**Background**

Electric utilities fit plug-in watt-hour meters on the outside walls of houses and small shops. Larger single-phase services fed from underground need a single-position meter socket: a wall box that takes the incoming and outgoing cables and holds one meter. Many of these customers can't be switched off while a meter is changed, so the socket needs a built-in bypass, worked by the utility's fitter.

**Goals**

- Carry 320 A continuously at up to 600 V, 60 Hz, and hold the meter through a 10 kA fault.
- Let one person change the meter without interrupting the supply, with at most 150 N of hand force on the bypass control.
- Make it impossible to close the box while the bypass is on.
- Keep rain out to Type 3R. Take a utility seal or a padlock.

**Constraints**

- Meter to ANSI C12.10: four upright blades 19 x 2.4 mm, 73 mm apart both ways, and a base flange of 176.5 mm. The cover follows the ringless pattern of ANSI C12.7.
- Each live supply conductor and the neutral arrive as one cable of 4 AWG to 600 kcmil. Each leaves as up to two cables of 6 AWG to 350 kcmil. Up to three ground wires, to 1/0 AWG.
- Conduits of 1 1/4 to 3 in: three side by side from below, one through the back, one through a side. Unused entries stay shut.
- Bare live metal at least 12.7 mm from the enclosure.
- Wall space at most 425 mm wide. Without a meter, the box stands out at most 155 mm.
- Mass at most 17 kg, so that one person can hang it.
- 15,000 a year. The maker stamps and moulds electrical hardware. The enclosure must keep to one sheet gauge, and assembly is by hand.

## Design

**What the meter change demands**

The hard moment is the meter change, with 320 A flowing. The bypass must close before the meter's blades are loosened, and the new meter must be clamped before the bypass opens. I therefore want one control that does both jobs in a fixed order.

The clamping force also pushes me that way. A 10 kA fault, about 17 kA at its peak, pushes a jaw open with an estimated 130 N, so I aim for about 170 N on each blade. If the jaws gripped all the time, pushing a meter in would take 4 jaws x 2 faces x 170 N x 0.3 friction, about 400 N, in front of live metal. The jaws have to open for the change.

**Where the cables go**

Supply cables come up from below, and thick ones want a straight run. The two live supply lugs, with a barrier and wrench room between them, span 120 mm. With the meter in the middle of a 381 mm box, only about 99 mm is left on each side. A full wireway on both sides would need about 505 mm, against the 425 allowed. So I put the meter 63.5 mm right of the middle and one wireway of about 163 mm on the left.

Both supply lugs sit level with the upper terminals. The left bus runs low to the left pole. The crossover bus arches over that pole's stud to the right one, with a polypropylene separator between them. The neutral has its own bar on the back wall, below the meter.

**Jaws that grip and let go**

A jaw in one piece of springy copper would lose its grip as it warms. I split the work. A tinned copper channel, the fixed jaw, carries the current. A hardened steel moving jaw rocks on a 4 mm pivot and only presses.

A coil spring of 48 N/mm pushes the tail outward. With a blade in place it is compressed 3.9 mm, and the lever arms are 25.5 and 24 mm: 48 x 3.9 x 25.5 / 24 = 199 N at the nose. I count on 170 N after play and flexing. Pushing the tail in until the jaw has turned 7.2 degrees opens a gap of about 3.3 mm for the 2.4 mm blade.

**A bypass that slides**

A knife blade hinged at the lower contact was my first thought. From its hinge to the far edge of the upper contact is 87 mm. Hinged 50 mm from the back wall, its tip would swing out to 137 mm, through the meter's base at 123.5. Deepening the box to suit brings the overall depth to about 154 mm of the 155 allowed, with no clearance.

A blade that slides upward beside the jaws stays flat. Each pole gets a nylon slide carrying a 23 x 4 mm copper blade. The blade always lies on the lower contact and reaches the upper one after 15 mm. Leaf springs running onto the backs of the moving jaws press it on both contacts. From about 18 mm, two cams on the slide loosen the meter, and at 22 mm the jaws are fully open. The jaw springs then push back through the cams with about 230 N each (48 x 5.0 x 25.5 / 26.5), which adds to the contact pressure. Lowering reverses the order.

One 10 mm rod forms both shaft and handle. Two nylon rotors on it have crank pins at 22 mm radius, and 75 degrees of swing gives 2 x 22 x sin 37.5° = 26.8 mm of travel. The cranks land on the block at both ends. The handle is 230 mm long and its grip covers only the outer 90 mm, so I count the hand's pull at the middle of a full grip, about 190 mm from the shaft. The cam ramps alone take 4 x 230 N x tan(18° + 11° of friction), about 510 N at the cranks, or 59 N at the hand. With the contacts rubbing I estimate 110 N, and 140 N dry. A pull of 150 N at its very end makes about 350 MPa near the bend (150 x 230 / 98 mm³), so the rod is C45, which yields at roughly 500 MPa when drawn. The 4 mm cross-pin holes weaken it where it is twisted, and the stress there has still to be worked out.

A cross pin holds each rotor on the shaft, and is earthed with it. Pins of 22 mm would pass 11.3 mm from the terminals, less than I keep to the box. Mine are 18 mm long, sunk in the hubs, and stay about 13 mm away. Whether the nylon hubs carry 150 N at the handle's end on these shorter pins is to be tested.

Lowered, the handle leans forward by only 23 degrees, which keeps its end inside the box, about 10 mm behind the cover. Raised, its end stands about 120 mm in front of the cover's plane and well outside the meter opening, so the cover can't close.

**Copper sections**

I aim for about 3.5 A/mm² or less in continuous paths.

- The live buses are 38 x 5 mm: 320 / 190 = 1.7 A/mm². The crossover's relieved edge leaves 31 x 5 mm, or 2.1 A/mm².
- The terminal feet narrow to about 95 mm², 3.4 A/mm².
- The neutral bar is 25 x 5 mm and reaches 3.5 A/mm² beside its screw holes.
- The fixed jaw is the exception. Its tenon has 81 mm² where it enters the foot, so 3.9 A/mm² over 4 mm of length. The thick foot around it draws heat away, but whether it draws enough stays open until the temperature test; if not, the tenon must be thicker.

**How the pieces are made**

Box, cap, bottom and cover are all 1.5 mm galvanised steel. Their sheet comes to about 0.89 m², or 10.5 kg. At 2 mm it would add 3.5 kg and break the 17 kg limit. Dies cut the blanks and lance the knockouts, and a brake folds the box, cap and bottom, so forms keep clear of bends. The cover's collar and side flanges are drawn in one tool. The three welded pieces are powder coated after joining.

Copper parts, jaws, supports and the barrier's bracket are stamped, with inside bend radii of 0.8 to 1.6 times the sheet thickness. The block is compression moulded in glass-filled polyester, which stays rigid under hot terminals. It is cored from behind and has 1 degree of draft. Slides, rotors and the clear polycarbonate shield are injection moulded. The lugs are sawn from aluminium extrusions, then drilled and tapped, so each needs one constant section. Pivots and studs are cold headed.

I buy the nuts, standard screws, washers, clinch nuts, spring pins, blade rivets and the shaft's retaining clip.

**Putting it together**

1. Press the clinch nuts into the box, weld on the bottom and cap, and coat them.
2. Braze each fixed jaw into its foot and tin the pair. Press in the studs, then rivet in the moving jaw and its spring.
3. Screw the jaw units to the block from behind, with a dummy meter in the jaws to line them up.
4. Add slides, rotors, supports, lever and cross pins. Screw the neutral bar with its ground lug to the back wall, then this unit.
5. Fit barrier, buses and separator, then lugs and shield. Every wire screw and stud nut goes on from the front; the left pole's upper nut must be tight before the crossover bus covers it.
6. Hang the cover and close the latch.

**Check against the brief**

- 320 A continuous at 600 V: to be tested for temperature rise and insulation. I estimate 40 W lost.
- 10 kA fault: to be tested. The estimate is 170 N of clamping against 130 N of opening force.
- Meter change without interruption: missed until a catch holds the lever up, since a knock with the meter out would cut the supply. The changeover itself is to be tested at the limits of tolerance. The overlap is only about 3 mm of slide travel.
- Hand force of 150 N: to be tested; estimated at 110 N, or 140 N dry, with a full grip centred about 190 mm from the shaft. On a handle 40 mm shorter that grip would sit at about 150 mm and need 140 x 190 / 150 = 177 N dry, which is too much.
- No closing in bypass: met. When the blade first touches the upper contact, the handle already leans 65 degrees and its end is about 100 mm in front of the cover's plane (18 + 230 x sin 65° - 124).
- Type 3R: to be tested, and it can only hold with a meter in the opening.
- Seal and padlock: met, by a slot and a 10.5 mm hole in the latch.
- Meter fit: met. Jaws are on 73 mm centres, and the 166.5 mm cover opening traps the 176.5 mm flange.
- Cables: the bores take the largest sizes, 24 mm for 600 kcmil, 18 mm for 350 kcmil and 10.5 mm for 1/0 AWG. Grip on the smallest is to be tested.
- Conduits: met, with three entries below, one in the back and one in the right side. Rings run from 43.7 to 91.2 mm. Unused entries are closed by slugs on two ties per ring; how hard a push these withstand is to be tested.
- Live metal to enclosure: to be checked on the first boxes, since the drawn sizes leave only 0.1 mm to spare. The closest is the large wire screw on a 600 kcmil cable, 12.8 mm from the cover before the strands are pressed together. Sheet tolerances can use that up, so a shorter screw that still grips the smallest cable must be worked out before release.
- Width: met, 384 mm over the cap.
- Depth: met, 140 mm from the rear embosses to the collar.
- Mass: about 15 kg by estimate, to be weighed.

A graver weak spot must also go before release. Only friction holds the lever up, and the fitter must hold the meter while the jaws are open. A lever knocked down with the meter out would break the load current in front of him, so a catch must hold it up until he frees it with the hand that lowers it. Where it sits within that hand's reach, how hard a knock it withstands and how it lets go are still to be worked out; the model has no catch yet.

Another stays open. The bypass blade runs at 4.3 A/mm² beside its peg holes, so it is for short use only; how long it may carry 320 A has to be worked out.

design.py (build123d, millimetres) builds the pieces and their assembly, and ends with product, the parts list, where each made piece names the folder of its shop programs. Its other words: bodies: what moves as one, the first standing still; joins: how the copies of a body hold; joints: a tree, each at 0 in the pose drawn; after: joints that move first; holds_by: the pair that keeps a setting, or hand, or load; loose: taken away before the rest moves; stops: copies that meet at the end of a range; loops: pins that close a linkage; followers: pushed along until they touch; springs: their two ends; order: each copy with the way it comes from, and how far; show: about six seconds of the product at work; stands: false if it is held, hung or bolted down; mounted: what a wall, door or bench holds; along: threaded on before the wire is fixed; bends: pressed aside as the other moves; yearly: how many are made in a year; spec: the ratings, loads, sizes and flows of such a product; turn: leaves its place by turning; tools: tool points with their payload. Part 1 of 2:

FILE: design.py
"""Single-position 320 A ringless meter socket with a jaw-releasing lever bypass.

Pieces are drawn as seen from the front: x to the right, y up, z out from the inside of the back wall.
"""
from math import cos, degrees, radians, sin, tan

from build123d import *


# Enclosure
WIDTH, HEIGHT, DEPTH, SHEET = 381, 762, 124, 1.5
LIFT = 26  # the latch eye hangs this far under the box
JOGGLE, JOGGLE_Z, JOGGLE_RUN = 3.5, 104, 8
CAP_SKIRT, CAP_FRONT, SEAM = 16, 130, 0.2
COVER_W, COVER_DROP, COVER_TOP, COVER_FLANGE = 380, 5.5, 756, 14
METER_X, METER_Y = 63.5, 487
OPENING, COLLAR_H, COLLAR_FOOT_R, COLLAR_TOP_R = 166.5, 9, 95, 90.5  # ANSI C12.7 ringless cover, over a 176.5 meter flange
TRAY_FLANGE, LIP_Z = 13.5, 121.5
# Knockout rings for 3, 2 1/2, 2, 1 1/2 and 1 1/4 in conduit: diameter, and width of the two ties, so that inner rings break first
CONDUITS = [(91.2, 6), (75.4, 5), (62.7, 4), (50.8, 3.2), (43.7, 2.4)]
SMALL_RINGS = [(22.2, 3.6), (8, 2.4)]
KNOCKOUT_H, LANCE_W = 0.7, 0.1  # the lanced edges stay wedged in the sheet, and the powder coat seals them
LIP_ANGLE, LIP_FLAT = 2, 1.9
LANCE_RUN = 0.35  # the cuts run this far past the lines on which a slug bends
KNOCKOUT_Y, KNOCKOUT_Z, KNOCKOUT_PITCH = 73, 55.6, 114.3
SMALL_X, SMALL_Z = 50.8, 20.6
FLOOR_KNOCKOUTS = [(i * KNOCKOUT_PITCH, KNOCKOUT_Z, CONDUITS) for i in (-1, 0, 1)] + [(SMALL_X, SMALL_Z, SMALL_RINGS), (-SMALL_X, SMALL_Z, SMALL_RINGS[1:])]
MOUNTS = [(-165, 733), (0, 733), (165, 733), (0, 214), (-165, 28), (165, 28)]
EMBOSS_H, MOUNT_D, STUD_WELL_D = 4, 13, 30  # the embosses stay shut until they are drilled for 1/4 in wall screws
CLINCH_NUTS = {5: (6.4, 8.7, 2), 6: (8.7, 11, 4)}  # behind the back wall: shank, body, height
TONGUE_W, TONGUE_END, TONGUE_SLOT = 34, 131.5, (21, 2.6)
COVER_SLOT = (-TONGUE_W / 2 - 1, TONGUE_W / 2 + 1, -1.3, SHEET)

# Latch
LATCH_X, LATCH_Y, LATCH_Z, LATCH_T = 31, SHEET, DEPTH + SHEET + 0.2, 1.2
LATCH_R, LATCH_ARM, HOOK_SWEEP, EYE_R, EYE_HOLE = 7, 4.5, 39, 8, 10.5
LATCH_RIVET, RIVET_CROWN = dict(head=(10, 1.8), shoulder=(6, 1.6), shank=(4, SHEET), tail=(6, 1.2)), 1.2  # diameters and lengths
RIVET_HOLE = LATCH_RIVET["shank"][0] + 0.1

# Block, about the meter's centre
BLOCK_W, BLOCK_L, BLOCK_H, WALL, DRAFT = 153, 191, 31, 4, 1
END_STEP, END_STEP_Y = (17, 31), 8 - BLOCK_L / 2  # the lower end steps back to each side of its middle
EARS, EAR_R, EAR_H = [(79.5, 73), (79.5, -73), (-79.5, -36.5)], 10, 7
PLATE_T, PLATE_SCREW_Y, M4_COLLAR = 2.5, 37, 1.6

# Jaws
JAW, METER_BLADE = 36.5, 2.4  # ANSI C12.10 blades, 19 x 2.4, 73 apart
WEB_X = JAW - METER_BLADE / 2
JAW_T, JAW_R, JAW_W, JAW_TIP, WING_X = 2.5, 2, 30, 105, 47
JAW_FLAT, LEAD_IN, LEAD_ANGLE = JAW_W - 2 * (JAW_T + JAW_R), 1.5, 20
TENON_X, BRAZE_GAP = 38, 0.1  # web and corners go down into the terminal
TERMINAL_T, TERMINAL_STUD = 4, (51, 85.5)
TERMINAL_SCREWS, TERMINAL_COLLAR, BOSS_H = [(45.5, JAW), (51, 65)], 1.2, 2.8  # screwed from behind the block, tips 0.8 under the slide's track
DECK = BLOCK_H + TERMINAL_T
ROCKER_T, ROCKER_R, ROCKER_W, NOSE_W, TAIL_X = 2, 3, JAW_W - 2 * JAW_T - 0.8, 20, 51.5
TAIL_FLAT = ROCKER_W - 2 * (ROCKER_T + ROCKER_R)
CLAMPED, RELEASED = 4.7, 7.2  # degrees that a meter's blade and the cam turn the moving jaw from shut
PIVOT_X, PIVOT_Z, PIVOT_D, PIVOT_SHANK = 42, 70, 4, 3
JAW_PIVOT = dict(head=(7, 1.5), shoulder=(PIVOT_D, JAW_W - JAW_T + 0.3), shank=(PIVOT_SHANK, JAW_T), tail=(4.5, 1.5))  # set on one wing only, so the channel stays open
SPRING_D, SPRING_WIRE, SPRING_COILS, SPRING_FREE, SPRING_Z = 14, 2.2, 3, 17.5, 44.5  # ends closed and ground
SPRING_SEAT, SPRING_PEG = (SPRING_D + 0.5, 1.5), (7, 1.2)  # sunk in the fixed jaw, raised on the moving jaw
SPRING_X = WEB_X - SPRING_SEAT[1]
SPRING_FITTED = TAIL_X - ROCKER_T - SPRING_X

# Bypass
SHAFT_D, SHAFT_Z, SHAFT_END = 10, 18, -86  # bright-drawn rod
SHAFT_NOTCH = [(SHAFT_D / 2 + 0.5, 0), (SHAFT_D / 2 + 0.05, SHAFT_Z + SHAFT_D / 2 + 0.25)]  # half of the gap in the block's wall
LEVER_X, LEVER_L, LEVER_R, LEVER_LEAN, TRAVEL = 107.5, 230, 15, 23, 75
GRIP_D, GRIP_FROM = 13, 140  # the hand belongs at the lever's end
CRANK_R, CRANK_PIN, HUB_D, SLEEVE_D, SLEEVE_L, ROTOR_X = 22, 8, 18, 14, 3.5, 36
CROSS_PIN_X, CROSS_PIN_D, CROSS_PIN_L, CROSS_BOSS = 41, 4, 18, 22  # the earthed pins end inside their bosses, away from the terminals
CRANK_ROOT, CRANK_HEAD, CRANK_DEPTH, CRANK_ROOM = HUB_D / 2 - 0.5, CRANK_PIN / 2 + 2, 7, 20
STROKE, CROSS_PIN_TURN = 2 * CRANK_R * sin(radians(TRAVEL / 2)), LEVER_LEAN + TRAVEL / 2 - 90
SLIDE_X, SLIDE_T, SLIDE_TOP, YOKE_Y, KEEL, HOOD, PLAY = 52, 2.5, 49.5, -STROKE / 2, 12.5, 6.3, 0.3
# Along the stroke the blade is sprung onto both contacts from 15 mm; the cams free the meter at 18 and reach their lands at CAM_FULL
CAM_FULL, CAM_ANGLE, CAM_Z = 22, 18, (39.5, 47.5)
ROTOR_FACE, ROTOR_BORE, ROTOR_POCKET = SLIDE_X - 0.4 - ROTOR_X, SHAFT_D + 0.1, 6
BLADE_X, BLADE_T, BLADE_Z, BLADE_ENDS = SLIDE_X + SLIDE_T, 4, (39.3, 62.3), (-69, 12)
BLADE_PEGS, PEG_D = [(-45, 45), (-3, 45)], 4  # the blade floats on them and lies flat on the contacts
LEAF_T, LEAF_W, LEAF_Z, LEAF_RISES, LEAF_KNEES, LEAF_CRESTS = 0.8, 12, 56, (5.5, 4.8), (-47, -5), (-62.5, 11.5)
LEAF_RIVETS, LEAF_RIVET_D = [(YOKE_Y - 5, LEAF_Z), (YOKE_Y + 5, LEAF_Z)], 3
CONTACT_X, CONTACT_Y, CONTACT_W, CONTACT_TOP = BLADE_X + BLADE_T, 38, 22, 61

# Supports and shield
SUPPORT_X, SUPPORT_T, SUPPORT_R, SUPPORT_W, SUPPORT_TOP = 77, 2.5, 4, 46, 123.5
FLANGE_X, FLANGE_Z, STOP_X, STOP_Z = 89.5, (9.5, 96), (97, 118), 50
SUPPORT_SCREWS = [(-107.5, 0), (-93, 0), (90, -11)]
SHIELD_Z, SHIELD_H, SHIELD_T, SHIELD_SEAT, SHIELD_SCREW_X, SHIELD_WASHER = 105.5, 102, 2.5, 95, 65.5, (4.3, 9, 0.8)

# Bars, from the middle of the box
BAR_T, BUS_W, BUS_Y, STUD_HOLE = 5, 38, METER_Y + TERMINAL_STUD[1], 12
LINE_STUDS = [(-138.5, 22), (-54.5, 47)]  # x, and the height of the bus's back
POLE_X = (METER_X - TERMINAL_STUD[0], METER_X + TERMINAL_STUD[0])
NEUTRAL_Y, NEUTRAL_W, NEUTRAL_STUDS, GROUND_SCREW_X, GROUND_PEG_X, BOND_SCREW_X = 347, 25, (-81.5, METER_X), -37, -15, 20
GROUND_X, GROUND_PEG = (GROUND_SCREW_X + GROUND_PEG_X) / 2, (6, 2.5)
STUD_D, STUD_L, STUD_HEAD, STUD_NECK = 10, 30, (19, 3), (11, 3.5)
STUD_SEAT = STUD_NECK[0] - 0.1  # the neck's ribs bite in, so the stud neither turns nor backs out; drawn at their mean diameter
STUD_WASHER, BOND_WASHER = (10.5, 23, 2.5), (6.4, 14, 1.5)  # conical, drawn pressed flat
BARRIER_X, BARRIER_T, BARRIER_H, BARRIER_FRONT = -82, 5, 130, 82
BRACKET_ENDS, BRACKET_W, BRACKET_H, BARRIER_TAB = (-71, 67), 29, 32, (7, 27)
BRACKET_SCREWS, BUS_POCKET = [(-9.5, 56), (9.5, -55)], 8.5
FILM_T, LABEL_T = 0.8, 0.2
LABELS = {"hazard": (102, 25), "listing": (38, 25), "notice": (76, 38), "wiring": (92, 137), "warning": (76, 100)}

# Lugs, about their studs
LUG_HOLE = 10.5  # lug M10
TAP_RUN = 1.5  # pitches of plain hole under a thread
SINGLE = dict(width=36, tang=8, top=19, body=(-20, -53), height=44.5, ports=[0], port_d=24, port_z=20.5, screw=24, pitch=1.5, tapped=22)  # to 600 kcmil
DOUBLE = dict(width=51, tang=7, top=15.5, body=(-18.5, -40.5), height=33, ports=[-13, 13], port_d=18, port_z=14.5, screw=16, pitch=1.5, tapped=17)  # to 350 kcmil
GROUND = dict(width=54, tang=4, top=9, body=(-13, -29), height=22, ports=[-18.7, 0, 18.7], port_d=10.5, port_z=9.5, screw=10, pitch=1, tapped=12)  # to 1/0 AWG
LUG_RIB, LUG_RIB_Y = 3, -BUS_W / 2 - 0.5  # under the single lug; it lies along the bar's edge against the wrench
LOBE_D, LOBE_X, RUN_OUT = 15, 7.6, 9  # side seats for two 250 kcmil cables; the double lug's bores run on into its tang
SINGLE_HOLES = [(0, 0, LUG_HOLE), (0, SINGLE["top"] - 2, 5.5)], [(-LOBE_X, LOBE_D, 34), (LOBE_X, LOBE_D, 34), (0, SINGLE["port_d"], 73)]
DOUBLE_HOLES = [(0, 0, LUG_HOLE)], [(x, DOUBLE["port_d"], 22 + RUN_OUT) for x in DOUBLE["ports"]]
GROUND_HOLES = [(x - GROUND_X, 0, 6.6) for x in (GROUND_SCREW_X, GROUND_PEG_X)], [(x, GROUND["port_d"], 17) for x in GROUND["ports"]]
LARGE_SCREW, MEDIUM_SCREW, SMALL_SCREW = (28, 12.7, 10, 4), (24, 8, 7, 3), (18, 1.6, 2, 1.5)  # length, drive, its depth, cone point

# Threads in the back wall: x, y, size
BACK_TAPS = ([(METER_X + x, METER_Y + y, 5) for x, y in EARS + SUPPORT_SCREWS] + [(BARRIER_X + x, BUS_Y + y, 5) for x, y in BRACKET_SCREWS]
             + [(x, NEUTRAL_Y, 6) for x in (GROUND_SCREW_X, BOND_SCREW_X)])

ON_Z = (Align.CENTER, Align.CENTER, Align.MIN)
UNDER_Z = (Align.CENTER, Align.CENTER, Align.MAX)


def strip(points, thickness, radius=None):
    """Section of bent sheet along a centre line, with this inside radius."""
    line, radius = [Vector(p) for p in points], radius or thickness
    normals = [Vector(a.Y - b.Y, b.X - a.X).normalized() for a, b in zip(line, line[1:])]
    mitres = [(a + b) * (thickness / 2 / (1 + a.dot(b))) for a, b in zip(normals[:1] + normals, normals + normals[-1:])]
    left, right = ([p + m * side for p, m in zip(line, mitres)] for side in (1, -1))
    with BuildSketch(mode=Mode.PRIVATE) as section:
        Polygon(*right, *reversed(left), align=None)
        for i in range(1, len(line) - 1):
            inner, outer = (left, right) if normals[i - 1].cross(normals[i]).Z > 0 else (right, left)
            fillet(section.vertices().sort_by_distance(inner[i])[0], radius)
            fillet(section.vertices().sort_by_distance(outer[i])[0], radius + thickness)
    return section.sketch


def area(x0, x1, y0, y1, radius=0):
    """A rectangle between these limits."""
    return outline([(x0, y0), (x1, y0), (x1, y1), (x0, y1)], radius)


def outline(points, radius=0):
    """A polygon with rounded corners."""
    with BuildSketch(mode=Mode.PRIVATE) as face:
        Polygon(*points, align=None)
        if radius:
            fillet(face.vertices(), radius)
    return face.sketch


def both_sides(half):
    """Points of one half, followed by their mirror image."""
    return [*half, *[(-x, y) for x, y in reversed(half)]]


def pad(face, axis, start, end, mode=Mode.ADD, taper=0):
    """Arguments to extrude a face along an axis; it is drawn in y-z, x-z or x-y."""
    plane, sign = {"x": (Plane.YZ, 1), "y": (Plane.XZ, -1), "z": (Plane.XY, 1)}[axis]
    return dict(to_extrude=plane.offset(sign * start) * face, amount=sign * (end - start), mode=mode, taper=taper)


def cut(face, axis, start, end, taper=0):
    return pad(face, axis, start, end, Mode.SUBTRACT, taper)


def lip_roots(rings):
    """For each inner ring of a knockout that has room for a lip: its diameter, and how far from the centre the lip bends."""
    limits = [d / 2 for d, _ in rings[2:]] + [rings[0][1] / 2]
    return {d: x + LIP_FLAT for (d, _), x in zip(rings[1:], limits) if d / 2 > x + LIP_FLAT + 2 * SHEET}


def slug_hinge(rings):
    """How far from the centre the halves of a knockout bend, and by how many degrees."""
    d, tie = rings[0]
    return tie / 2 + LANCE_RUN, min(round(degrees(2 * KNOCKOUT_H / d)), 5)


def slug(rings):
    """The shape of a knockout: both halves are pushed toward -z about its ties, and the lip of each inner ring further."""
    root, tilt = slug_hinge(rings)
    with BuildPart(mode=Mode.PRIVATE) as shape:
        for d, x in {rings[0][0]: root, **lip_roots(rings)}.items():
            start = Vector(x, (root - x) * tan(radians(tilt)))
            end = start + Vector(d / 2, 0).rotate(Axis.Z, -tilt - LIP_ANGLE * (x > root))
            with BuildPart(mode=Mode.PRIVATE) as wedge:
                extrude(**pad(outline([start, end, (end.X, start.Y)]), "y", -d, d))
                Cylinder(d / 2, 4 * SHEET, rotation=(0, 0, 180), mode=Mode.INTERSECT)
            with PolarLocations(0, 2):
                add(wedge.part)
    return shape.part


def lance_cuts(rings):
    """The cuts of a knockout: each ring is lanced right through, but for two ties on y."""
    with BuildPart(mode=Mode.PRIVATE) as cuts:
        for d, tie in rings:
            with BuildSketch():
                Circle((d + LANCE_W) / 2)
                Circle((d - LANCE_W) / 2, mode=Mode.SUBTRACT)
                Rectangle(tie, 2 * d, mode=Mode.SUBTRACT)
            extrude(amount=2 * SHEET, both=True)
    return cuts.part


def dimple(d):
    """The shape of an emboss, pushed toward -z."""
    with BuildPart(mode=Mode.PRIVATE) as cone:
        Cone(d / 2, d / 2 + EMBOSS_H, EMBOSS_H, align=UNDER_Z)
    return cone.part


def drilling(d, depth):
    """The shape of a drilled hole, with the drill's point."""
    with BuildPart(mode=Mode.PRIVATE) as hole:
        revolve(Plane.XZ * outline([(0, 0), (0, -depth - 0.3 * d), (d / 2, -depth), (d / 2, 0)]))
    return hole.part


def four(x, y):
    return [(x, y), (-x, y), (-x, -y), (x, -y)]


def rocked(angle):
    """The moving jaw's turn about its pivot."""
    return Pos(PIVOT_X, 0, PIVOT_Z) * Rot(0, angle, 0) * Pos(-PIVOT_X, 0, -PIVOT_Z)


def make_box():
    side = (WIDTH - SHEET) / 2
    half = [(side - JOGGLE, DEPTH), (side - JOGGLE, JOGGLE_Z + JOGGLE_RUN), (side, JOGGLE_Z), (side, -SHEET / 2)]
    knockouts = [place * Rot(Z=90) for place in (Pos(METER_X, KNOCKOUT_Y), Pos(WIDTH / 2 - SHEET, KNOCKOUT_Y, KNOCKOUT_Z) * Rot(0, -90, 0))]
    forms = [(place, slug(CONDUITS)) for place in knockouts]
    forms += [(Pos(x, y), dimple(MOUNT_D)) for x, y in MOUNTS] + [(Pos(x, NEUTRAL_Y), dimple(STUD_WELL_D)) for x in NEUTRAL_STUDS]
    with BuildPart() as box:
        extrude(**pad(strip(both_sides(half), SHEET), "y", 0, HEIGHT - 2 * SHEET))
        for place, shape in forms:
            add(place * Pos(0, 0, -SHEET) * shape)
            add(place * shape, mode=Mode.SUBTRACT)
        for place in knockouts:
            add(place * lance_cuts(CONDUITS), mode=Mode.SUBTRACT)
        for x, y, d in BACK_TAPS:
            with Locations((x, y)):
                Hole(CLINCH_NUTS[d][0] / 2)
    return box.part


def make_cap():
    side, top, hem = (WIDTH + SHEET) / 2, -SHEET / 2, -CAP_SKIRT
    back, front = -1.5 * SHEET, CAP_FRONT - SHEET / 2
    across = strip(both_sides([(side, hem), (side, top)]), SHEET)
    along = strip([(hem, back), (top, back), (top, front), (hem, front)], SHEET)
    with BuildPart() as cap:
        extrude(**pad(across, "z", 0, CAP_FRONT - 2 * SHEET))
        extrude(**pad(along, "x", SHEET - WIDTH / 2, WIDTH / 2 - SHEET))
        with Locations(*[(0, -2 * SHEET, z) for z in (back, front)]):  # the skirts close the corners
            Box(WIDTH + 2 * SHEET, CAP_SKIRT - 2 * SHEET, SHEET, align=(Align.CENTER, Align.MAX, Align.CENTER))
        with Locations(*[(x, -2 * SHEET, (back + front) / 2) for x in (-side, side)]):
            Box(SHEET, CAP_SKIRT - 2 * SHEET, CAP_FRONT - 2 * SEAM, align=(Align.CENTER, Align.MAX, Align.CENTER))
    return cap.part


def make_bottom():
    inside, floor, crown, notch = WIDTH / 2 - SHEET, SHEET / 2, 21, TONGUE_W / 2 + 2.5
    lip = inside - JOGGLE - SEAM
    along = strip([(TRAY_FLANGE, floor), (floor, floor), (floor, LIP_Z - floor), (TRAY_FLANGE, LIP_Z - floor)], SHEET)
    across = strip(both_sides([(inside - floor, TRAY_FLANGE), (inside - floor, floor)]), SHEET)
    with BuildPart() as bottom:
        extrude(**pad(along, "x", -lip, lip))
        extrude(**pad(across, "z", 2 * SHEET + 1, JOGGLE_Z - 1))
        for x, rise, z, mode in ((0, crown, LIP_Z, Mode.ADD), (METER_X - 12, 9, SHEET, Mode.SUBTRACT)):  # arch over the tongue, scallop at the back
            with BuildSketch(Plane.XY.offset(z)):
                with BuildLine():
                    arc = ThreePointArc((x - 35, TRAY_FLANGE), (x, rise), (x + 35, TRAY_FLANGE))
                    Line(arc @ 1, arc @ 0)
                make_face()
            extrude(amount=-SHEET, mode=mode)
        extrude(**cut(area(-notch, notch, -5, 14.5, 2), "z", LIP_Z - 3 * SHEET, LIP_Z))  # the tongue is cut out of the lip
        extrude(**cut(area(-0.8, 0.8, 0, crown), "z", LIP_Z - SHEET, LIP_Z))  # the arch is slit so that the lip folds in halves
        extrude(**pad(area(-TONGUE_W / 2, TONGUE_W / 2, 110, TONGUE_END, 3), "y", 0, SHEET))
        with BuildSketch(Plane.XZ):
            with Locations((1, LATCH_Z + LATCH_T / 2)):
                SlotOverall(*TONGUE_SLOT)
        extrude(amount=-SHEET, mode=Mode.SUBTRACT)
        for x, z, rings in FLOOR_KNOCKOUTS:
            place, shape = Pos(x, SHEET, z) * Rot(-90, 0, 0), slug(rings)
            add(place * Pos(0, 0, -SHEET) * shape)
            add(place * shape, mode=Mode.SUBTRACT)
            add(place * lance_cuts(rings), mode=Mode.SUBTRACT)
    return bottom.part


def make_cover(pierced=True):
    side, mid, rim = (COVER_W - SHEET) / 2, SHEET / 2, COLLAR_FOOT_R + 6
    collar = strip([(0, mid + COLLAR_H), (COLLAR_TOP_R, mid + COLLAR_H), (COLLAR_FOOT_R, mid), (rim, mid)], SHEET, 1.5 * SHEET)
    with BuildPart() as cover:
        extrude(**pad(strip(both_sides([(side, SHEET - COVER_FLANGE), (side, mid)]), SHEET), "y", -COVER_DROP, COVER_TOP))
        with Locations((METER_X, METER_Y)):
            Hole(rim)
        revolve(Pos(METER_X, METER_Y) * (Plane.XZ * collar), Axis((METER_X, METER_Y, 0), (0, 0, 1)))
        if pierced:
            with Locations((METER_X, METER_Y)):
                Hole(OPENING / 2)
            with Locations((LATCH_X, LATCH_Y)):
                Hole(RIVET_HOLE / 2)
            extrude(**cut(area(*COVER_SLOT, 0.8), "z", 0, SHEET))
    return cover.part


def make_latch():
    eye, seal = [Vector(-LATCH_X, 0).rotate(Axis.Z, angle) for angle in (HOOK_SWEEP, 19)]
    with BuildPart() as latch:
        with BuildSketch():
            with BuildLine():
                CenterArc((0, 0), LATCH_X, 180, HOOK_SWEEP)
            trace(line_width=2 * LATCH_R)
            add(outline([(-LATCH_X - LATCH_R, 0), (-13, 0), (-3, -6), (-1, 6.8), (-13, LATCH_ARM), (-LATCH_X - LATCH_R, LATCH_ARM)]))
            Circle(LATCH_R)
            Circle(LATCH_RIVET["shoulder"][0] / 2 + 0.1, mode=Mode.SUBTRACT)
            with Locations(eye):
                Circle(EYE_R)
                Circle(EYE_HOLE / 2, mode=Mode.SUBTRACT)  # padlock
            with Locations(seal):
                RectangleRounded(9, 4, 1, rotation=10, mode=Mode.SUBTRACT)  # wire seal
        extrude(amount=LATCH_T)
        finger = LATCH_ARM + 1.5 * LATCH_T + 0.6
        extrude(**pad(strip([(0, LATCH_T / 2), (finger, LATCH_T / 2), (finger, 5.5)], LATCH_T), "x", -34, -14))
    return latch.part


def shoulder_rivet(head, shoulder, shank, tail):
    with BuildPart() as rivet:
        with Locations((0, 0, shoulder[1])):
            Cylinder(head[0] / 2, head[1], align=ON_Z)
        fillet(rivet.edges().sort_by(Axis.Z)[-1], RIVET_CROWN)
        Cylinder(shoulder[0] / 2, shoulder[1], align=ON_Z)
        Cylinder(shank[0] / 2, shank[1], align=UNDER_Z)
        with Locations((0, 0, -shank[1])):
            Cylinder(tail[0] / 2, tail[1], align=UNDER_Z)
    return rivet.part


def make_latch_rivet():
    return shoulder_rivet(**LATCH_RIVET)


def make_block():
    inner_w, inner_l, under, slot = BLOCK_W / 2 - WALL, BLOCK_L / 2 - WALL, BLOCK_H - WALL, STROKE + SLEEVE_D / 2 + 4
    root, head = (Vector(p).rotate(Axis.Z, -TRAVEL / 2) + (0, SHAFT_Z) for p in ((CRANK_ROOT, 0), (CRANK_HEAD, CRANK_R)))
    heel, toe = (root + (head - root) * ((z - root.Y) / (head.Y - root.Y)) for z in (under, BLOCK_H - 0.5))
    land = [(heel.X, under), (toe.X, toe.Y), (21, toe.Y), (21, under)]
    with BuildPart() as block:
        with BuildSketch():
            RectangleRounded(BLOCK_W, BLOCK_L, 14)
        extrude(amount=BLOCK_H, taper=DRAFT)
        extrude(**cut(area(2 - inner_w, inner_w - 2, -inner_l, inner_l, 10), "z", 0, under - 3.8, DRAFT))  # cored from behind
        for x0, x1 in ((-69.5, -29), (-13, 13), (29, 69.5)):
            extrude(**cut(area(x0, x1, -71, 71, 3), "z", under - WALL, under, DRAFT))
        for side in (1, -1):
            x = side * TERMINAL_STUD[0]
            extrude(**cut(area(side * 21 - 4.5, side * 21 + 4.5, -100, 100), "z", BLOCK_H, under, 5))  # creepage groove
            extrude(**pad(area(side * (END_STEP[0] - WALL), side * (END_STEP[1] + WALL), -inner_l - 2, END_STEP_Y + WALL, 1), "z", under, 0, taper=DRAFT))
            extrude(**cut(area(side * END_STEP[0], side * END_STEP[1], -100, END_STEP_Y, 1), "z", BLOCK_H, 0, DRAFT))
            extrude(**pad(area(side * 73.5 - 1.5, side * 73.5 + 1.5, -62, 62, 1), "z", BLOCK_H, DECK, taper=3))
            for y0, y1 in ((75, 110), (-110, -75)):  # room for the stud heads
                extrude(**cut(area(x - 10.5, x + 10.5, y0, y1, 8), "z", BLOCK_H, under + 0.5, 3))
            window = [(36, CRANK_ROOM), (SLIDE_X - 0.5, CRANK_ROOM), (SLIDE_X - 0.5, slot), (BLADE_X + 0.5, slot), (BLADE_X + 0.5, 9), (58, 9)]
            extrude(**cut(outline([(side * u, v) for v, u in both_sides([(v, u) for u, v in window])]), "z", BLOCK_H, under - 1, DRAFT))
            extrude(**pad(area(side * 68 - 5, side * 68 + 5, -10, 10, 1), "z", under, 0, taper=DRAFT))  # cheeks back up the shaft
            extrude(**cut(outline(both_sides(SHAFT_NOTCH)), "x", side * 62, side * 80))
            x0, x1 = side * (SLIDE_X - 7.5), side * (SLIDE_X - 0.6)
            for end in (1, -1):  # the crank's flank lands here; a post and two ribs take the load
                extrude(**pad(outline([(end * y, z) for y, z in land]), "x", x0, x1))
                ribs = [(x1, 20.5), (x1, 29.5), (x1 - side * WALL, 29.5), (x1 - side * WALL, 24.5), (-side, 24.5), (-side, 20.5)]
                extrude(**pad(outline([(x, end * y) for x, y in ribs]), "z", under, 12, taper=DRAFT))
                extrude(**pad(area(x0, x1, end * 17, end * 24.5), "z", under, 0, taper=DRAFT))
        for x, y in EARS:
            with BuildSketch():
                with Locations((x - 3.5 * x / abs(x), y)):
                    Circle(EAR_R + 3.5)
                Rectangle(2 * inner_w, BLOCK_L, mode=Mode.SUBTRACT)
            extrude(amount=EAR_H, taper=3)
            for rib in (y - 9, y + 9):
                extrude(**pad(area(x - 5, x + 5, rib - 1.5, rib + 1.5, 1), "z", EAR_H, 2 * EAR_H, taper=3))
            with Locations((x, y, EAR_H)):
                Cone(5.4, 6, DECK - EAR_H, align=ON_Z, mode=Mode.SUBTRACT)
                Cone(2.75, 2.9, EAR_H, align=UNDER_Z, mode=Mode.SUBTRACT)
        with Locations((0, -64, BLOCK_H)):  # seat for a fifth jaw
            Cone(7, 6.8, 1.5, align=ON_Z)
        with Locations((0, -64), (0, -83), (0, PLATE_SCREW_Y), (0, -PLATE_SCREW_Y)):
            Hole(2.25)
        with Locations(*[(x, y, under) for screw in TERMINAL_SCREWS for x, y in four(*screw)]):
            Cone(5.2, 5.4, BOSS_H, align=UNDER_Z)
            with Locations((0, 0, WALL)):
                Cone(4.8, 4.9, TERMINAL_COLLAR + PLAY, align=UNDER_Z, mode=Mode.SUBTRACT)
            Hole(2.75)
    return block.part


def make_centre_plate():
    low, high = PLATE_T / 2, PLATE_T / 2 + 3
    quarter = [(16.5, 9), (12.5, 13), (12.5, 46), (7.5, 51)]
    with BuildPart() as plate:
        extrude(**pad(strip(both_sides([(51, low), (24, low), (19, high)]), PLATE_T), "x", -20, 20))
        extrude(**pad(outline(both_sides([(x, -y) for x, y in reversed(quarter)] + quarter), 1), "z", 0, 10, Mode.INTERSECT))
        with PolarLocations(11, 4):
            Hole(2)
        with GridLocations(0, 2 * PLATE_SCREW_Y, 1, 2):
            Cylinder((4 + PLATE_T) / 2, PLATE_T + M4_COLLAR, align=ON_Z)
            Hole(2)
    return plate.part


def make_terminal():
    """Foot of a jaw, with the stud pad and the fixed bypass contact."""
    t, x = TERMINAL_T, CONTACT_X + TERMINAL_T / 2
    y0, y1 = CONTACT_Y - CONTACT_W / 2, CONTACT_Y + CONTACT_W / 2
    flare = Vector(5.2, 0).rotate(Axis.Z, 70)
    foot = [(27, 18), (38.5, 18), (41.5, CRANK_ROOM), (50, CRANK_ROOM), (52.5, 53.5), (70, 63), (70, 103), (32, 103), (32, 65), (27, 58)]
    with BuildPart() as terminal:
        extrude(**pad(outline(foot, 3), "z", 0, t))
        extrude(**pad(strip([(45, t / 2), (x, t / 2), (x, CONTACT_TOP - BLOCK_H)], t), "y", y0, y1))
        mouth = [(x + flare.X, y0 - 1.2 - flare.Y), (x, y0 - 1.2), (x, y1 + 1.2), (x + flare.X, y1 + 1.2 + flare.Y)]
        extrude(**pad(strip(mouth, t), "z", 3 * t, CONTACT_TOP - BLOCK_H))
        with Locations(TERMINAL_STUD):
            Hole(STUD_SEAT / 2)
        with BuildSketch() as mortise:  # its walls locate the fixed jaw and lap it for the braze
            add(area(WEB_X - JAW_T - BRAZE_GAP, TENON_X + BRAZE_GAP, JAW - JAW_W / 2 - BRAZE_GAP, JAW + JAW_W / 2 + BRAZE_GAP))
            fillet(mortise.vertices().group_by(Axis.X)[0], JAW_R + JAW_T + BRAZE_GAP)
        extrude(amount=t, mode=Mode.SUBTRACT)
        with Locations(*TERMINAL_SCREWS):
            Cylinder((5 + t) / 2, TERMINAL_COLLAR, align=UNDER_Z)
            Hole(2.5)
    return terminal.part


def make_mirrored_terminal():
    return mirror(make_terminal(), Plane.YZ)


def make_fixed_jaw():
    x, y = WEB_X - JAW_T / 2, (JAW_W - JAW_T) / 2
    bevel = [(WEB_X, JAW_TIP - LEAD_IN / tan(radians(LEAD_ANGLE))), (WEB_X, JAW_TIP), (WEB_X - LEAD_IN, JAW_TIP)]
    with BuildPart() as jaw:
        extrude(**pad(strip([(WING_X, -y), (x, -y), (x, y), (WING_X, y)], JAW_T, JAW_R), "z", BLOCK_H + 0.2, JAW_TIP))
        extrude(**cut(area(TENON_X, WING_X, BLOCK_H, DECK), "y", -JAW_W, JAW_W))
        extrude(**cut(outline([(WING_X, PIVOT_Z + 5), (WING_X, JAW_TIP), (43, JAW_TIP)]), "y", -JAW_W, JAW_W))
        extrude(**cut(outline(bevel), "y", -JAW_FLAT / 2, JAW_FLAT / 2))
        with Locations(Plane.YZ.offset(WEB_X) * Pos(0, SPRING_Z)):  # half-sheared spring seat
            Cylinder(SPRING_SEAT[0] / 2, SPRING_SEAT[1], align=UNDER_Z, mode=Mode.SUBTRACT)
            with Locations((0, 0, -JAW_T)):
                Cylinder(SPRING_SEAT[0] / 2, SPRING_SEAT[1], align=UNDER_Z)
        with Locations(Plane.XZ * Pos(PIVOT_X, PIVOT_Z)):
            Hole(PIVOT_SHANK / 2 + 0.05)
            Cylinder(PIVOT_D / 2 + 0.05, JAW_W, align=ON_Z, mode=Mode.SUBTRACT)
    return jaw.part


def make_moving_jaw():
    """Its nose lies flat on a meter's blade, and leans against the fixed jaw when the socket is empty."""
    face, tail, y, top = WEB_X + METER_BLADE + ROCKER_T / 2, TAIL_X - ROCKER_T / 2, (ROCKER_W - ROCKER_T) / 2, PIVOT_Z + 5
    nose = [(rocked(-CLAMPED) * Pos(x, 0, z)).position for x, z in ((face, 88), (face, 100), (face + 2.5, JAW_TIP - 1))]
    with BuildPart() as jaw:
        extrude(**pad(strip([(37.5, -y), (tail, -y), (tail, y), (37.5, y)], ROCKER_T, ROCKER_R), "z", DECK + 2.5, top))
        extrude(**cut(outline([(37.5, DECK), (43.5, DECK), (37.5, PIVOT_Z - 3)]), "y", -ROCKER_W, ROCKER_W))
        extrude(**pad(strip([(tail, top), (tail, top + 5.5), *[(p.X, p.Z) for p in nose]], ROCKER_T, ROCKER_R), "y", -NOSE_W / 2, NOSE_W / 2))
        for side in (1, -1):  # round-ended bend reliefs
            extrude(**cut(area(side * (TAIL_FLAT / 2 - 1), side * NOSE_W, top, top + 2.5, 1), "x", TAIL_X - ROCKER_T, TAIL_X))
        with Locations(Plane.YZ.offset(TAIL_X) * Pos(0, SPRING_Z)):
            with Locations((0, 0, -ROCKER_T)):
                Cylinder(SPRING_PEG[0] / 2, SPRING_PEG[1], align=UNDER_Z)
            Cylinder(SPRING_PEG[0] / 2, SPRING_PEG[1], align=UNDER_Z, mode=Mode.SUBTRACT)
        with Locations(Plane.XZ * Pos(PIVOT_X, PIVOT_Z)):
            Hole(PIVOT_D / 2 + 0.08)
    return jaw.part


def make_jaw_pivot():
    return shoulder_rivet(**JAW_PIVOT)


def make_jaw_spring():
    with BuildPart() as spring:
        Cylinder(SPRING_D / 2, SPRING_FITTED, align=ON_Z)
        Hole(SPRING_D / 2 - SPRING_WIRE)
    return spring.part


def make_rotor(drilled=True):
    """Insulating crank on the shaft; z runs along the shaft, from the inner end of the hub."""
    face, root, head = ROTOR_FACE, CRANK_ROOT, CRANK_HEAD
    with BuildPart() as rotor:
        with BuildSketch(Plane.XY.offset(face)):
            with Locations((CRANK_R / 2, 0)):
                SlotCenterToCenter(CRANK_R, 2 * head)
            Polygon((0, -root), (CRANK_R, -head), (CRANK_R, head), (0, root), align=None)
        extrude(amount=-CRANK_DEPTH, taper=DRAFT / 2)
        extrude(**cut(outline([(0, 2.5 - root), (CRANK_R + 2.5, 2.8 - head), (CRANK_R + 2.5, head - 2.8), (0, root - 2.5)], 2.5), "z", face - CRANK_DEPTH, face - 3.5, DRAFT))
        Cone(HUB_D / 2 - 0.25, HUB_D / 2, face, align=ON_Z)
        with BuildSketch(Plane.XY.offset(face)):  # bosses for the cross pin
            SlotOverall(CROSS_BOSS, 2.5 * CROSS_PIN_D, rotation=90)
        extrude(amount=-face, taper=DRAFT / 2)
        with Locations(*[(0, y, face) for y in (-HUB_D / 2, HUB_D / 2)]):  # cored behind the pin
            Cone(1.3, 1.4, ROTOR_POCKET, align=UNDER_Z, mode=Mode.SUBTRACT)
        with Locations((0, 0, face)):
            Cone(SLEEVE_D / 2, SLEEVE_D / 2 - 0.05, SLEEVE_L, align=ON_Z)
        with Locations((CRANK_R, 0, face)):
            Cylinder(CRANK_PIN / 2, SLIDE_T + 0.2, align=ON_Z)
            Hole(1)
        Cone(SHAFT_D / 2 - 0.2, SHAFT_D / 2 - 0.6, face + SLEEVE_L, align=ON_Z, mode=Mode.SUBTRACT)
        if drilled:
            Hole(ROTOR_BORE / 2)
        with Locations(Plane.XZ * Pos(0, CROSS_PIN_X - ROTOR_X)):
            Hole(CROSS_PIN_D / 2)
    return rotor.part


def cam(y):
    """Ramp and land for the jaw at y; the land leans so that the released tail lies flat on it."""
    edge, rise = y - TAIL_FLAT / 2, 6
    heel, crest = max(edge - STROKE - 1, BLADE_ENDS[0]), edge - CAM_FULL
    toe = crest + rise / tan(radians(CAM_ANGLE))
    with BuildPart(mode=Mode.PRIVATE) as wedge:
        extrude(rocked(RELEASED) * outline([(TAIL_X, heel), (TAIL_X + rise, heel), (TAIL_X + rise, toe), (TAIL_X, crest)]), PIVOT_Z)
        extrude(**pad(area(heel, toe, *CAM_Z), "x", WING_X, SLIDE_X, Mode.INTERSECT))
    return wedge.part


def make_right_slide():
    """Carries the bypass blade and the two cams that open the jaws; its keel rides on the rotor's sleeve."""
    sole, end, reach = DECK + 0.2, BLADE_ENDS[0], (STROKE + SLEEVE_D) / 2 + 2.3
    keel = [(YOKE_Y + y, z) for y, z in both_sides([(-KEEL, sole), (-KEEL, 29), (-reach, 29), (-reach, 7.5)])]
    plate = [(JAW - 3, sole), (JAW, sole + 1), (JAW, SLIDE_TOP), (end, SLIDE_TOP), (end, sole + 1), (end + 3, sole)]
    with BuildPart() as slide:
        extrude(**pad(outline(keel + plate), "x", SLIDE_X, BLADE_X))
        for y in (JAW, -JAW):
            add(cam(y))
            crest = y - TAIL_FLAT / 2 - CAM_FULL
            extrude(**cut(area(crest - 1.5, crest + 5, CAM_Z[0] + 2.5, CAM_Z[1] - 2.5, 1), "x", BLADE_X, SLIDE_X, DRAFT))  # cored behind the cam
        hood = strip([(YOKE_Y + y, z) for y, z in both_sides([(-HOOD, 46.5), (-HOOD, 53)])], SLIDE_T)
        extrude(**pad(hood, "x", SLIDE_X, 40, taper=DRAFT))
        extrude(**pad(area(YOKE_Y - HOOD, YOKE_Y + HOOD, 46.5, 48.5), "x", SLIDE_X, 44, taper=DRAFT))  # rib over the yoke
        with BuildSketch(Plane.YZ.offset(SLIDE_X)):
            with Locations((YOKE_Y, SHAFT_Z)):
                SlotCenterToCenter(STROKE + 0.6, SLEEVE_D + PLAY)
            with Locations((YOKE_Y, SHAFT_Z + CRANK_R - 2.3)):
                SlotCenterToCenter(5, CRANK_PIN + PLAY, rotation=90)
        extrude(amount=SLIDE_T, mode=Mode.SUBTRACT)
        with Locations(*[Plane.YZ.offset(BLADE_X) * Pos(*peg) for peg in BLADE_PEGS]):
            Cylinder(PEG_D / 2, 3, align=ON_Z)
    return slide.part


def make_left_slide():
    return mirror(make_right_slide(), Plane.YZ)


def make_bypass_blade():
    with BuildPart() as blade:
        extrude(**pad(area(*BLADE_ENDS, *BLADE_Z, 2), "x", BLADE_X, CONTACT_X))
        for places, d in ((BLADE_PEGS, PEG_D), (LEAF_RIVETS, LEAF_RIVET_D)):
            with Locations(*[Plane.YZ.offset(BLADE_X) * Pos(*place) for place in places]):
                Hole(d / 2 + 0.1)
    return blade.part


def make_blade_spring():
    """Drawn free. Its crests run onto the backs of the moving jaws and hold the blade on both contacts; the arm beside the rivets is stiffer and rises less."""
    flat, (low, high) = BLADE_X - LEAF_T / 2, LEAF_CRESTS
    load, line = (flat - rise for rise in LEAF_RISES)
    bow = [(load + 2.3, low - 2.5), (load, low), *[(flat, y) for y in LEAF_KNEES], (line, high), (line + 2.3, high + 2.5)]
    with BuildPart() as leaf:
        extrude(**pad(strip(bow, LEAF_T, 4 * LEAF_T), "z", -LEAF_W / 2, LEAF_W / 2))
        with Locations(*[Plane.YZ.offset(flat) * Pos(y, 0) for y, _ in LEAF_RIVETS]):
            Hole(LEAF_RIVET_D / 2 + 0.1)
    return leaf.part


def make_lever(drilled=True):
    with BuildPart() as lever:
        with BuildLine():
            FilletPolyline((SHAFT_END, 0), (LEVER_X, 0), (LEVER_X, -LEVER_L), radius=LEVER_R)
        with BuildSketch(Plane.YZ.offset(SHAFT_END)):
            Circle(SHAFT_D / 2)
        sweep()
        if drilled:
            with Locations(*[Pos(x, 0) * Rot(CROSS_PIN_TURN, 0, 0) for x in (-CROSS_PIN_X, CROSS_PIN_X)]):
                Hole(CROSS_PIN_D / 2)
    return lever.part


def make_grip():
    with BuildPart() as grip:
        Cylinder(GRIP_D / 2, LEVER_L - GRIP_FROM + 3.5, align=ON_Z)
        fillet(grip.edges().sort_by(Axis.Z)[-1], 5)
        Cylinder(SHAFT_D / 2, LEVER_L - GRIP_FROM, align=ON_Z, mode=Mode.SUBTRACT)
    return grip.part


def support(foot_w, foot_end, holes):
    """Meter seat, shaft keeper and shield post, drawn on the right of the block."""
    t, r, x, y = SUPPORT_T, SUPPORT_R, SUPPORT_X + SUPPORT_T / 2, (SUPPORT_W - SUPPORT_T) / 2
    neck, wing, shoulder = 16, Vector(23, 0).rotate(Axis.Z, 112), FLANGE_Z[1]
    with BuildPart() as post:
        extrude(**pad(strip([(FLANGE_X, -y), (x, -y), (x, y), (FLANGE_X, y)], t, r), "z", *FLANGE_Z))
        extrude(**cut(outline([(FLANGE_X, 66), (FLANGE_X, shoulder), (FLANGE_X - 3.5, shoulder)]), "y", -SUPPORT_W, SUPPORT_W))
        extrude(**pad(area(-neck, neck, shoulder, SUPPORT_TOP), "x", SUPPORT_X, SUPPORT_X + t))
        seat = [(x + wing.X, -neck - 1.2 - wing.Y), (x, -neck - 1.2), (x, neck + 1.2), (x + wing.X, neck + 1.2 + wing.Y)]
        extrude(**pad(strip(seat, t, r), "z", SUPPORT_TOP - 13, SUPPORT_TOP))
        extrude(**cut(area(-8, 8, 68, SHIELD_SEAT + r + t), "x", SUPPORT_X, SUPPORT_X + t))  # the shield's tab comes out of this window
        extrude(**pad(strip([(x, 105), (x, SHIELD_SEAT - t / 2), (SHIELD_SCREW_X - 6, SHIELD_SEAT - t / 2)], t, r), "y", -5.5, 5.5))
        extrude(**pad(strip([(x, 10), (x, t / 2), (foot_end, t / 2)], t, r), "y", -foot_w / 2, foot_w / 2))
        fillet(post.edges().filter_by(Axis.Z).group_by(Axis.X)[-1], 6)
        with Locations(*[(u, v, t) for u, v in holes]):
            Hole(2.75, t)
        with Locations((SHIELD_SCREW_X, 0, SHIELD_SEAT - t)):
            Cylinder((4 + t) / 2, M4_COLLAR, align=UNDER_Z)
            Hole(2)
        with BuildSketch(Plane.YZ.offset(SUPPORT_X)):  # keeps the shaft in the block's notch, which takes the side load
            with Locations((0, SHAFT_Z)):
                SlotCenterToCenter(4, SHAFT_D + PLAY)
        extrude(amount=t, mode=Mode.SUBTRACT)
    return post.part


def make_left_support():
    return support(20, 118.5, [(-x, y) for x, y in SUPPORT_SCREWS[:2]])


def make_right_support():
    y, z, over = (SUPPORT_W - SUPPORT_T) / 2, STOP_Z - SUPPORT_T / 2, radians(LEVER_LEAN + TRAVEL - 90)
    stop_y = (STOP_Z - SHAFT_Z) * tan(over) + SHAFT_D / 2 / cos(over) + 0.8
    arm = [(FLANGE_X, FLANGE_Z[0]), (STOP_X[1], 20), (STOP_X[1], STOP_Z - 9), (STOP_X[0] - SUPPORT_T, STOP_Z - 9), (FLANGE_X, 64)]
    base = support(33, 97, SUPPORT_SCREWS[2:])
    with BuildPart() as post:
        add(base)
        extrude(**pad(outline(arm), "y", y - SUPPORT_T / 2, y + SUPPORT_T / 2))
        extrude(**pad(strip([(y, 40), (y, z), (stop_y, z)], SUPPORT_T, SUPPORT_R), "x", *STOP_X))  # stands just past the raised lever, behind the block's stops
    return post.part


def make_shield():
    well = SHIELD_Z - SHIELD_SEAT
    with BuildPart() as shield:
        extrude(**pad(outline(both_sides([(58, -SHIELD_H / 2), (74.5, -16), (74.5, 16), (58, SHIELD_H / 2)]), 5), "z", SHIELD_T, 0, taper=DRAFT))
        with BuildSketch():  # ribs
            with GridLocations(0, 20, 1, 2):
                Rectangle(108, 1.5)
            with GridLocations(108, 0, 2, 1):
                Rectangle(1.5, 96)
        extrude(amount=-4, taper=DRAFT)
        with GridLocations(2 * SHIELD_SCREW_X, 0, 2, 1):
            Cone(8, 8.3, well, align=UNDER_Z)
            with Locations((0, 0, SHIELD_T)):
                Cone(6, 6.3, well, align=UNDER_Z, mode=Mode.SUBTRACT)
            Hole(2.5)
        with BuildSketch():
            with Locations(*four(JAW, JAW), (0, -JAW), Pos(JAW, 0) * Rot(Z=90), Pos(-JAW, 0) * Rot(Z=90)):  # four blades, three places for a fifth
                RectangleRounded(5, JAW_FLAT, 1)
        extrude(amount=SHIELD_T, mode=Mode.SUBTRACT)
    return shield.part


def make_left_bus():
    x, z = LINE_STUDS[0]
    low, high = z + BAR_T / 2, DECK + BAR_T / 2
    with BuildPart() as bus:
        extrude(**pad(strip([(x - 27, low), (-30, low), (-17, high), (POLE_X[0] + 19, high)], BAR_T), "y", -BUS_W / 2, BUS_W / 2))
        with Locations((x, 0, z)):
            Hole(STUD_SEAT / 2)
        with Locations((POLE_X[0], 0)):
            Hole(STUD_HOLE / 2)
    return bus.part


def make_crossover_bus():
    """Arches over the left pole's stud to the right pole; its lower edge is relieved beside the left jaw."""
    x, z = LINE_STUDS[1]
    start, crest, end, edge = z + BAR_T / 2, 70.5, DECK + BAR_T / 2, -BUS_W / 2
    path = [(BARRIER_X + 0.5, start), (-21, start), (-3, crest), (38, crest), (64, end), (POLE_X[1] + 19, end)]
    fall = Vector(path[4][0] - path[3][0], 0, end - crest)
    with BuildPart() as bus:
        extrude(**pad(strip(path, BAR_T), "y", edge, -edge))
        extrude(**cut(outline([(-5, edge - 3), (17, edge + 7), (42, edge + 7), (42, edge - 3)]), "z", 60, 80))
        with BuildSketch(Plane((path[3][0], 0, crest), x_dir=fall, z_dir=fall.cross(Vector(0, 1, 0)))):
            Polygon((3, edge), (26, edge), (14, edge + 7), (3, edge + 7), align=None)
        extrude(amount=BAR_T, both=True, mode=Mode.SUBTRACT)
        with Locations((x, 0, z)):
            Hole(STUD_SEAT / 2)
        with Locations((POLE_X[1], 0)):
            Hole(STUD_HOLE / 2)
    return bus.part


def make_separator():
    """Lies between the buses; the crossover bus dives through its window, and its tip hooks over the right stud."""
    low, crest, tip = LINE_STUDS[1][1] - STUD_HEAD[1] - FILM_T / 2, BLOCK_H + STUD_L + FILM_T / 2, 58
    x0, x1, y = BARRIER_X + BUS_POCKET, POLE_X[1], 29.5
    with BuildPart() as separator:
        extrude(**pad(strip([(x0, low), (-20, low), (-1, crest), (34, crest), (50, tip), (x1 + 10, tip)], FILM_T, 10), "y", -y, y))
        with BuildSketch() as plan:
            Polygon((x0, -y), (82, -y), (x1 + 15, 0), (82, y), (x0, y), align=None)
            fillet(plan.vertices().sort_by(Axis.X)[-1], 8)
            add(area(38, 59, -BUS_W / 2 - 1, BUS_W / 2 + 1, 2), mode=Mode.SUBTRACT)
            add(outline([(70, -22), (x1 - 6.5, 0), (70, 22)], 2), mode=Mode.SUBTRACT)
            with Locations((x1, 0)):
                Circle(8.5)
                Circle(STUD_D / 2 - 0.3, mode=Mode.SUBTRACT)  # bites into the stud's thread
        extrude(amount=80, mode=Mode.INTERSECT)
    return separator.part


def make_barrier():
    """Carries both buses; its upper tab hooks into the bracket, and its foot is screwed down with it."""
    (x, y), (left, crossover) = BRACKET_SCREWS[1], [area(-BUS_W / 2 - PLAY, BUS_W / 2 + PLAY, z, z + BAR_T + 1) for _, z in LINE_STUDS]
    with BuildPart() as barrier:
        with BuildSketch(Plane.YZ):
            add(area(-BARRIER_H / 2, BARRIER_H / 2, SHEET, BARRIER_FRONT, 3))
            add(area(BRACKET_ENDS[0] - 1, BRACKET_ENDS[1] + 1.5, *BARRIER_TAB, 1))
            add(left, mode=Mode.SUBTRACT)
        extrude(amount=BARRIER_T / 2, both=True)
        with BuildSketch(Plane.YZ):  # a blind pocket takes the end of the crossover bus
            add(crossover)
            offset(amount=3)
        extrude(amount=BUS_POCKET, taper=DRAFT)
        extrude(**cut(crossover, "x", 0, BUS_POCKET, -DRAFT))
        extrude(**pad(area(y - 9, y + 9, SHEET, EAR_H), "x", BARRIER_T / 2, BRACKET_W / 2 + 1, taper=DRAFT / 2))  # foot
        extrude(**cut(outline([(x - 2.75, y - 2.75), (x + 10, y - 3), (x + 10, y + 3), (x - 2.75, y + 2.75)], 2.5), "z", 0, EAR_H))
    return barrier.part


def make_barrier_sheet():
    with BuildPart() as sheet:
        extrude(**pad(area(-69.5, 69.5, BRACKET_H + 1, BARRIER_FRONT - 2, 1), "x", -FILM_T, 0))
    return sheet.part


def make_barrier_bracket():
    (y0, y1), mid, slot = BRACKET_ENDS, SHEET / 2, BARRIER_T / 2 + 0.15
    with BuildPart() as bracket:
        extrude(**pad(strip([(y0 + mid, BRACKET_H), (y0 + mid, mid), (y1 - mid, mid), (y1 - mid, BRACKET_H)], SHEET), "x", -BRACKET_W / 2, BRACKET_W / 2))
        extrude(**cut(area(-slot, slot, BARRIER_TAB[0] - 0.2, BARRIER_TAB[1] + 0.2), "y", 0, y1))
        extrude(**cut(area(-slot, slot, BARRIER_TAB[0] - 0.2, BRACKET_H), "y", y0, 0))
        with Locations(*BRACKET_SCREWS, (BRACKET_SCREWS[0][0], 38)):
            Hole(2.75)
    return bracket.part


def make_neutral_bar():
    with BuildPart() as bar:
        extrude(**pad(area(NEUTRAL_STUDS[0] - 16.5, NEUTRAL_STUDS[1] + 16.5, -NEUTRAL_W / 2, NEUTRAL_W / 2, 2.5), "z", 0, BAR_T))
        extrude(**pad(area(NEUTRAL_STUDS[0] - 16.5, NEUTRAL_STUDS[0] + 16.5, -BUS_W / 2, 0, 2.5), "z", 0, BAR_T))  # reaches the single lug's rib
        with Locations(*[(x, 0) for x in NEUTRAL_STUDS]):
            Hole(STUD_SEAT / 2)
        with Locations((GROUND_SCREW_X, 0), (BOND_SCREW_X, 0)):
            Hole(3.3)
        with Locations((GROUND_PEG_X, 0)):  # a half-sheared peg keeps the ground lug from turning
            Cylinder(GROUND_PEG[0] / 2, BAR_T + GROUND_PEG[1], align=ON_Z)
            Cylinder(GROUND_PEG[0] / 2, GROUND_PEG[1], align=ON_Z, mode=Mode.SUBTRACT)
    return bar.part


def lug_section(size):
    """The extruded section; the double lug has a lip along its top, the single lug one along the end of its tang."""
    (near, far), top, tang, height = size["body"], size["top"], size["tang"], size["height"]
    shoulder = [(near, height - 3), (near + 2, height - 3), (near + 2, height)] if size is DOUBLE else [(near, height)]
    toe = [(top, tang + 1.6), (top - 2.5, tang + 1.6), (top - 4, tang)] if size is SINGLE else [(top, tang)]
    rib = [(LUG_RIB_Y - LUG_RIB, 0), (LUG_RIB_Y - LUG_RIB, -LUG_RIB), (LUG_RIB_Y, -LUG_RIB), (LUG_RIB_Y, 0)] if size is SINGLE else []
    return outline([(far, 0), *rib, (top, 0), *toe, (near, tang), *shoulder, (far, height)], 0.6)

def lug(size, holes, bores):
    with BuildPart() as body:
        extrude(**pad(lug_section(size), "x", -size["width"] / 2, size["width"] / 2))
        for x, y, d in holes:
            with Locations((x, y)):
                Hole(d / 2)
        for x, d, depth in bores:
            with Locations(Plane.XZ.offset(-size["body"][1]) * Pos(x, size["port_z"])):
                add(drilling(d, depth), mode=Mode.SUBTRACT)
        with Locations(*[(x, sum(size["body"]) / 2, size["height"]) for x in size["ports"]]):
            add(drilling(size["screw"] - size["pitch"], size["tapped"] + TAP_RUN * size["pitch"]), mode=Mode.SUBTRACT)
            Hole(size["screw"] / 2, size["tapped"])
    return body.part


def make_single_lug():
    return lug(SINGLE, *SINGLE_HOLES)


def make_double_lug():
    return lug(DOUBLE, *DOUBLE_HOLES)


def make_ground_lug():
    return lug(GROUND, *GROUND_HOLES)


def wire_screw(d, length, drive, depth, point):
    """Loose until a cable is fitted; the cone point reaches the smallest cable at the bottom of the port."""
    with BuildPart() as screw:
        Cylinder(d / 2, length, align=UNDER_Z)
        chamfer(screw.edges().sort_by(Axis.Z)[-1], 1)
        chamfer(screw.edges().sort_by(Axis.Z)[0], point)
        with BuildSketch():
            if drive > d / 3:
                RegularPolygon(drive / 2, 6, major_radius=False)
            else:
                Rectangle(d, drive)
        extrude(amount=-depth, mode=Mode.SUBTRACT)
    return screw.part


def make_large_wire_screw():
    return wire_screw(SINGLE["screw"], *LARGE_SCREW)


def make_medium_wire_screw():
    return wire_screw(DOUBLE["screw"], *MEDIUM_SCREW)


def make_small_wire_screw():
    return wire_screw(GROUND["screw"], *SMALL_SCREW)


def make_stud():
    with BuildPart() as stud:
        Cylinder(STUD_D / 2, STUD_L, align=ON_Z)
        chamfer(stud.edges().sort_by(Axis.Z)[-1], 1)
        Cylinder(STUD_HEAD[0] / 2, STUD_HEAD[1], align=UNDER_Z)
        Cylinder(STUD_NECK[0] / 2, STUD_NECK[1], align=ON_Z)  # ribbed neck
    return stud.part


def make_ring(bore, outside, thickness):
    with BuildPart() as ring:
        Cylinder(outside / 2, thickness, align=ON_Z)
        Hole(bore / 2)
    return ring.part


def make_washer(bore, outside, thickness):
    with BuildPart() as washer:
        Cylinder(outside / 2, thickness, align=ON_Z)
        chamfer(washer.edges().sort_by(Axis.Z)[-1], 0.6 * thickness)
        Hole(bore / 2)
    return washer.part


def make_nut():
    with BuildPart() as nut:
        with BuildSketch():
            RegularPolygon(8, 6, major_radius=False)
        extrude(amount=8.4)
        Hole(STUD_D / 2)
    return nut.part


def make_clinch_nut(d):
    shank, body, height = CLINCH_NUTS[d]
    with BuildPart() as nut:
        Cylinder(body / 2, height, align=ON_Z)
        Cylinder(shank / 2, 0.9, align=UNDER_Z)
        Hole(d / 2)
    return nut.part


def make_hex_screw(d, length):
    flats, head = {4: (7, 2.8), 5: (8, 3.5), 6: (10, 4)}[d]
    with BuildPart() as screw:
        with BuildSketch():
            RegularPolygon(flats / 2, 6, major_radius=False)
        extrude(amount=head)
        Cylinder(d / 2, length, align=UNDER_Z)
    return screw.part


def make_pan_screw(d, length):
    across, head = {4: (8, 3.1), 5: (9.5, 3.7)}[d]
    with BuildPart() as screw:
        Cylinder(across / 2, head, align=ON_Z)
        fillet(screw.edges().sort_by(Axis.Z)[-1], 0.4 * d)
        Cylinder(d / 2, length, align=UNDER_Z)
    return screw.part


def make_blade_rivet():
    with BuildPart() as rivet:
        Cylinder(LEAF_RIVET_D / 2, BLADE_T + LEAF_T, align=UNDER_Z)
        with Locations(Pos(), Pos(0, 0, -BLADE_T - LEAF_T) * Rot(180, 0, 0)):
            Cone(2.6, 1, 1.8, align=ON_Z)
    return rivet.part
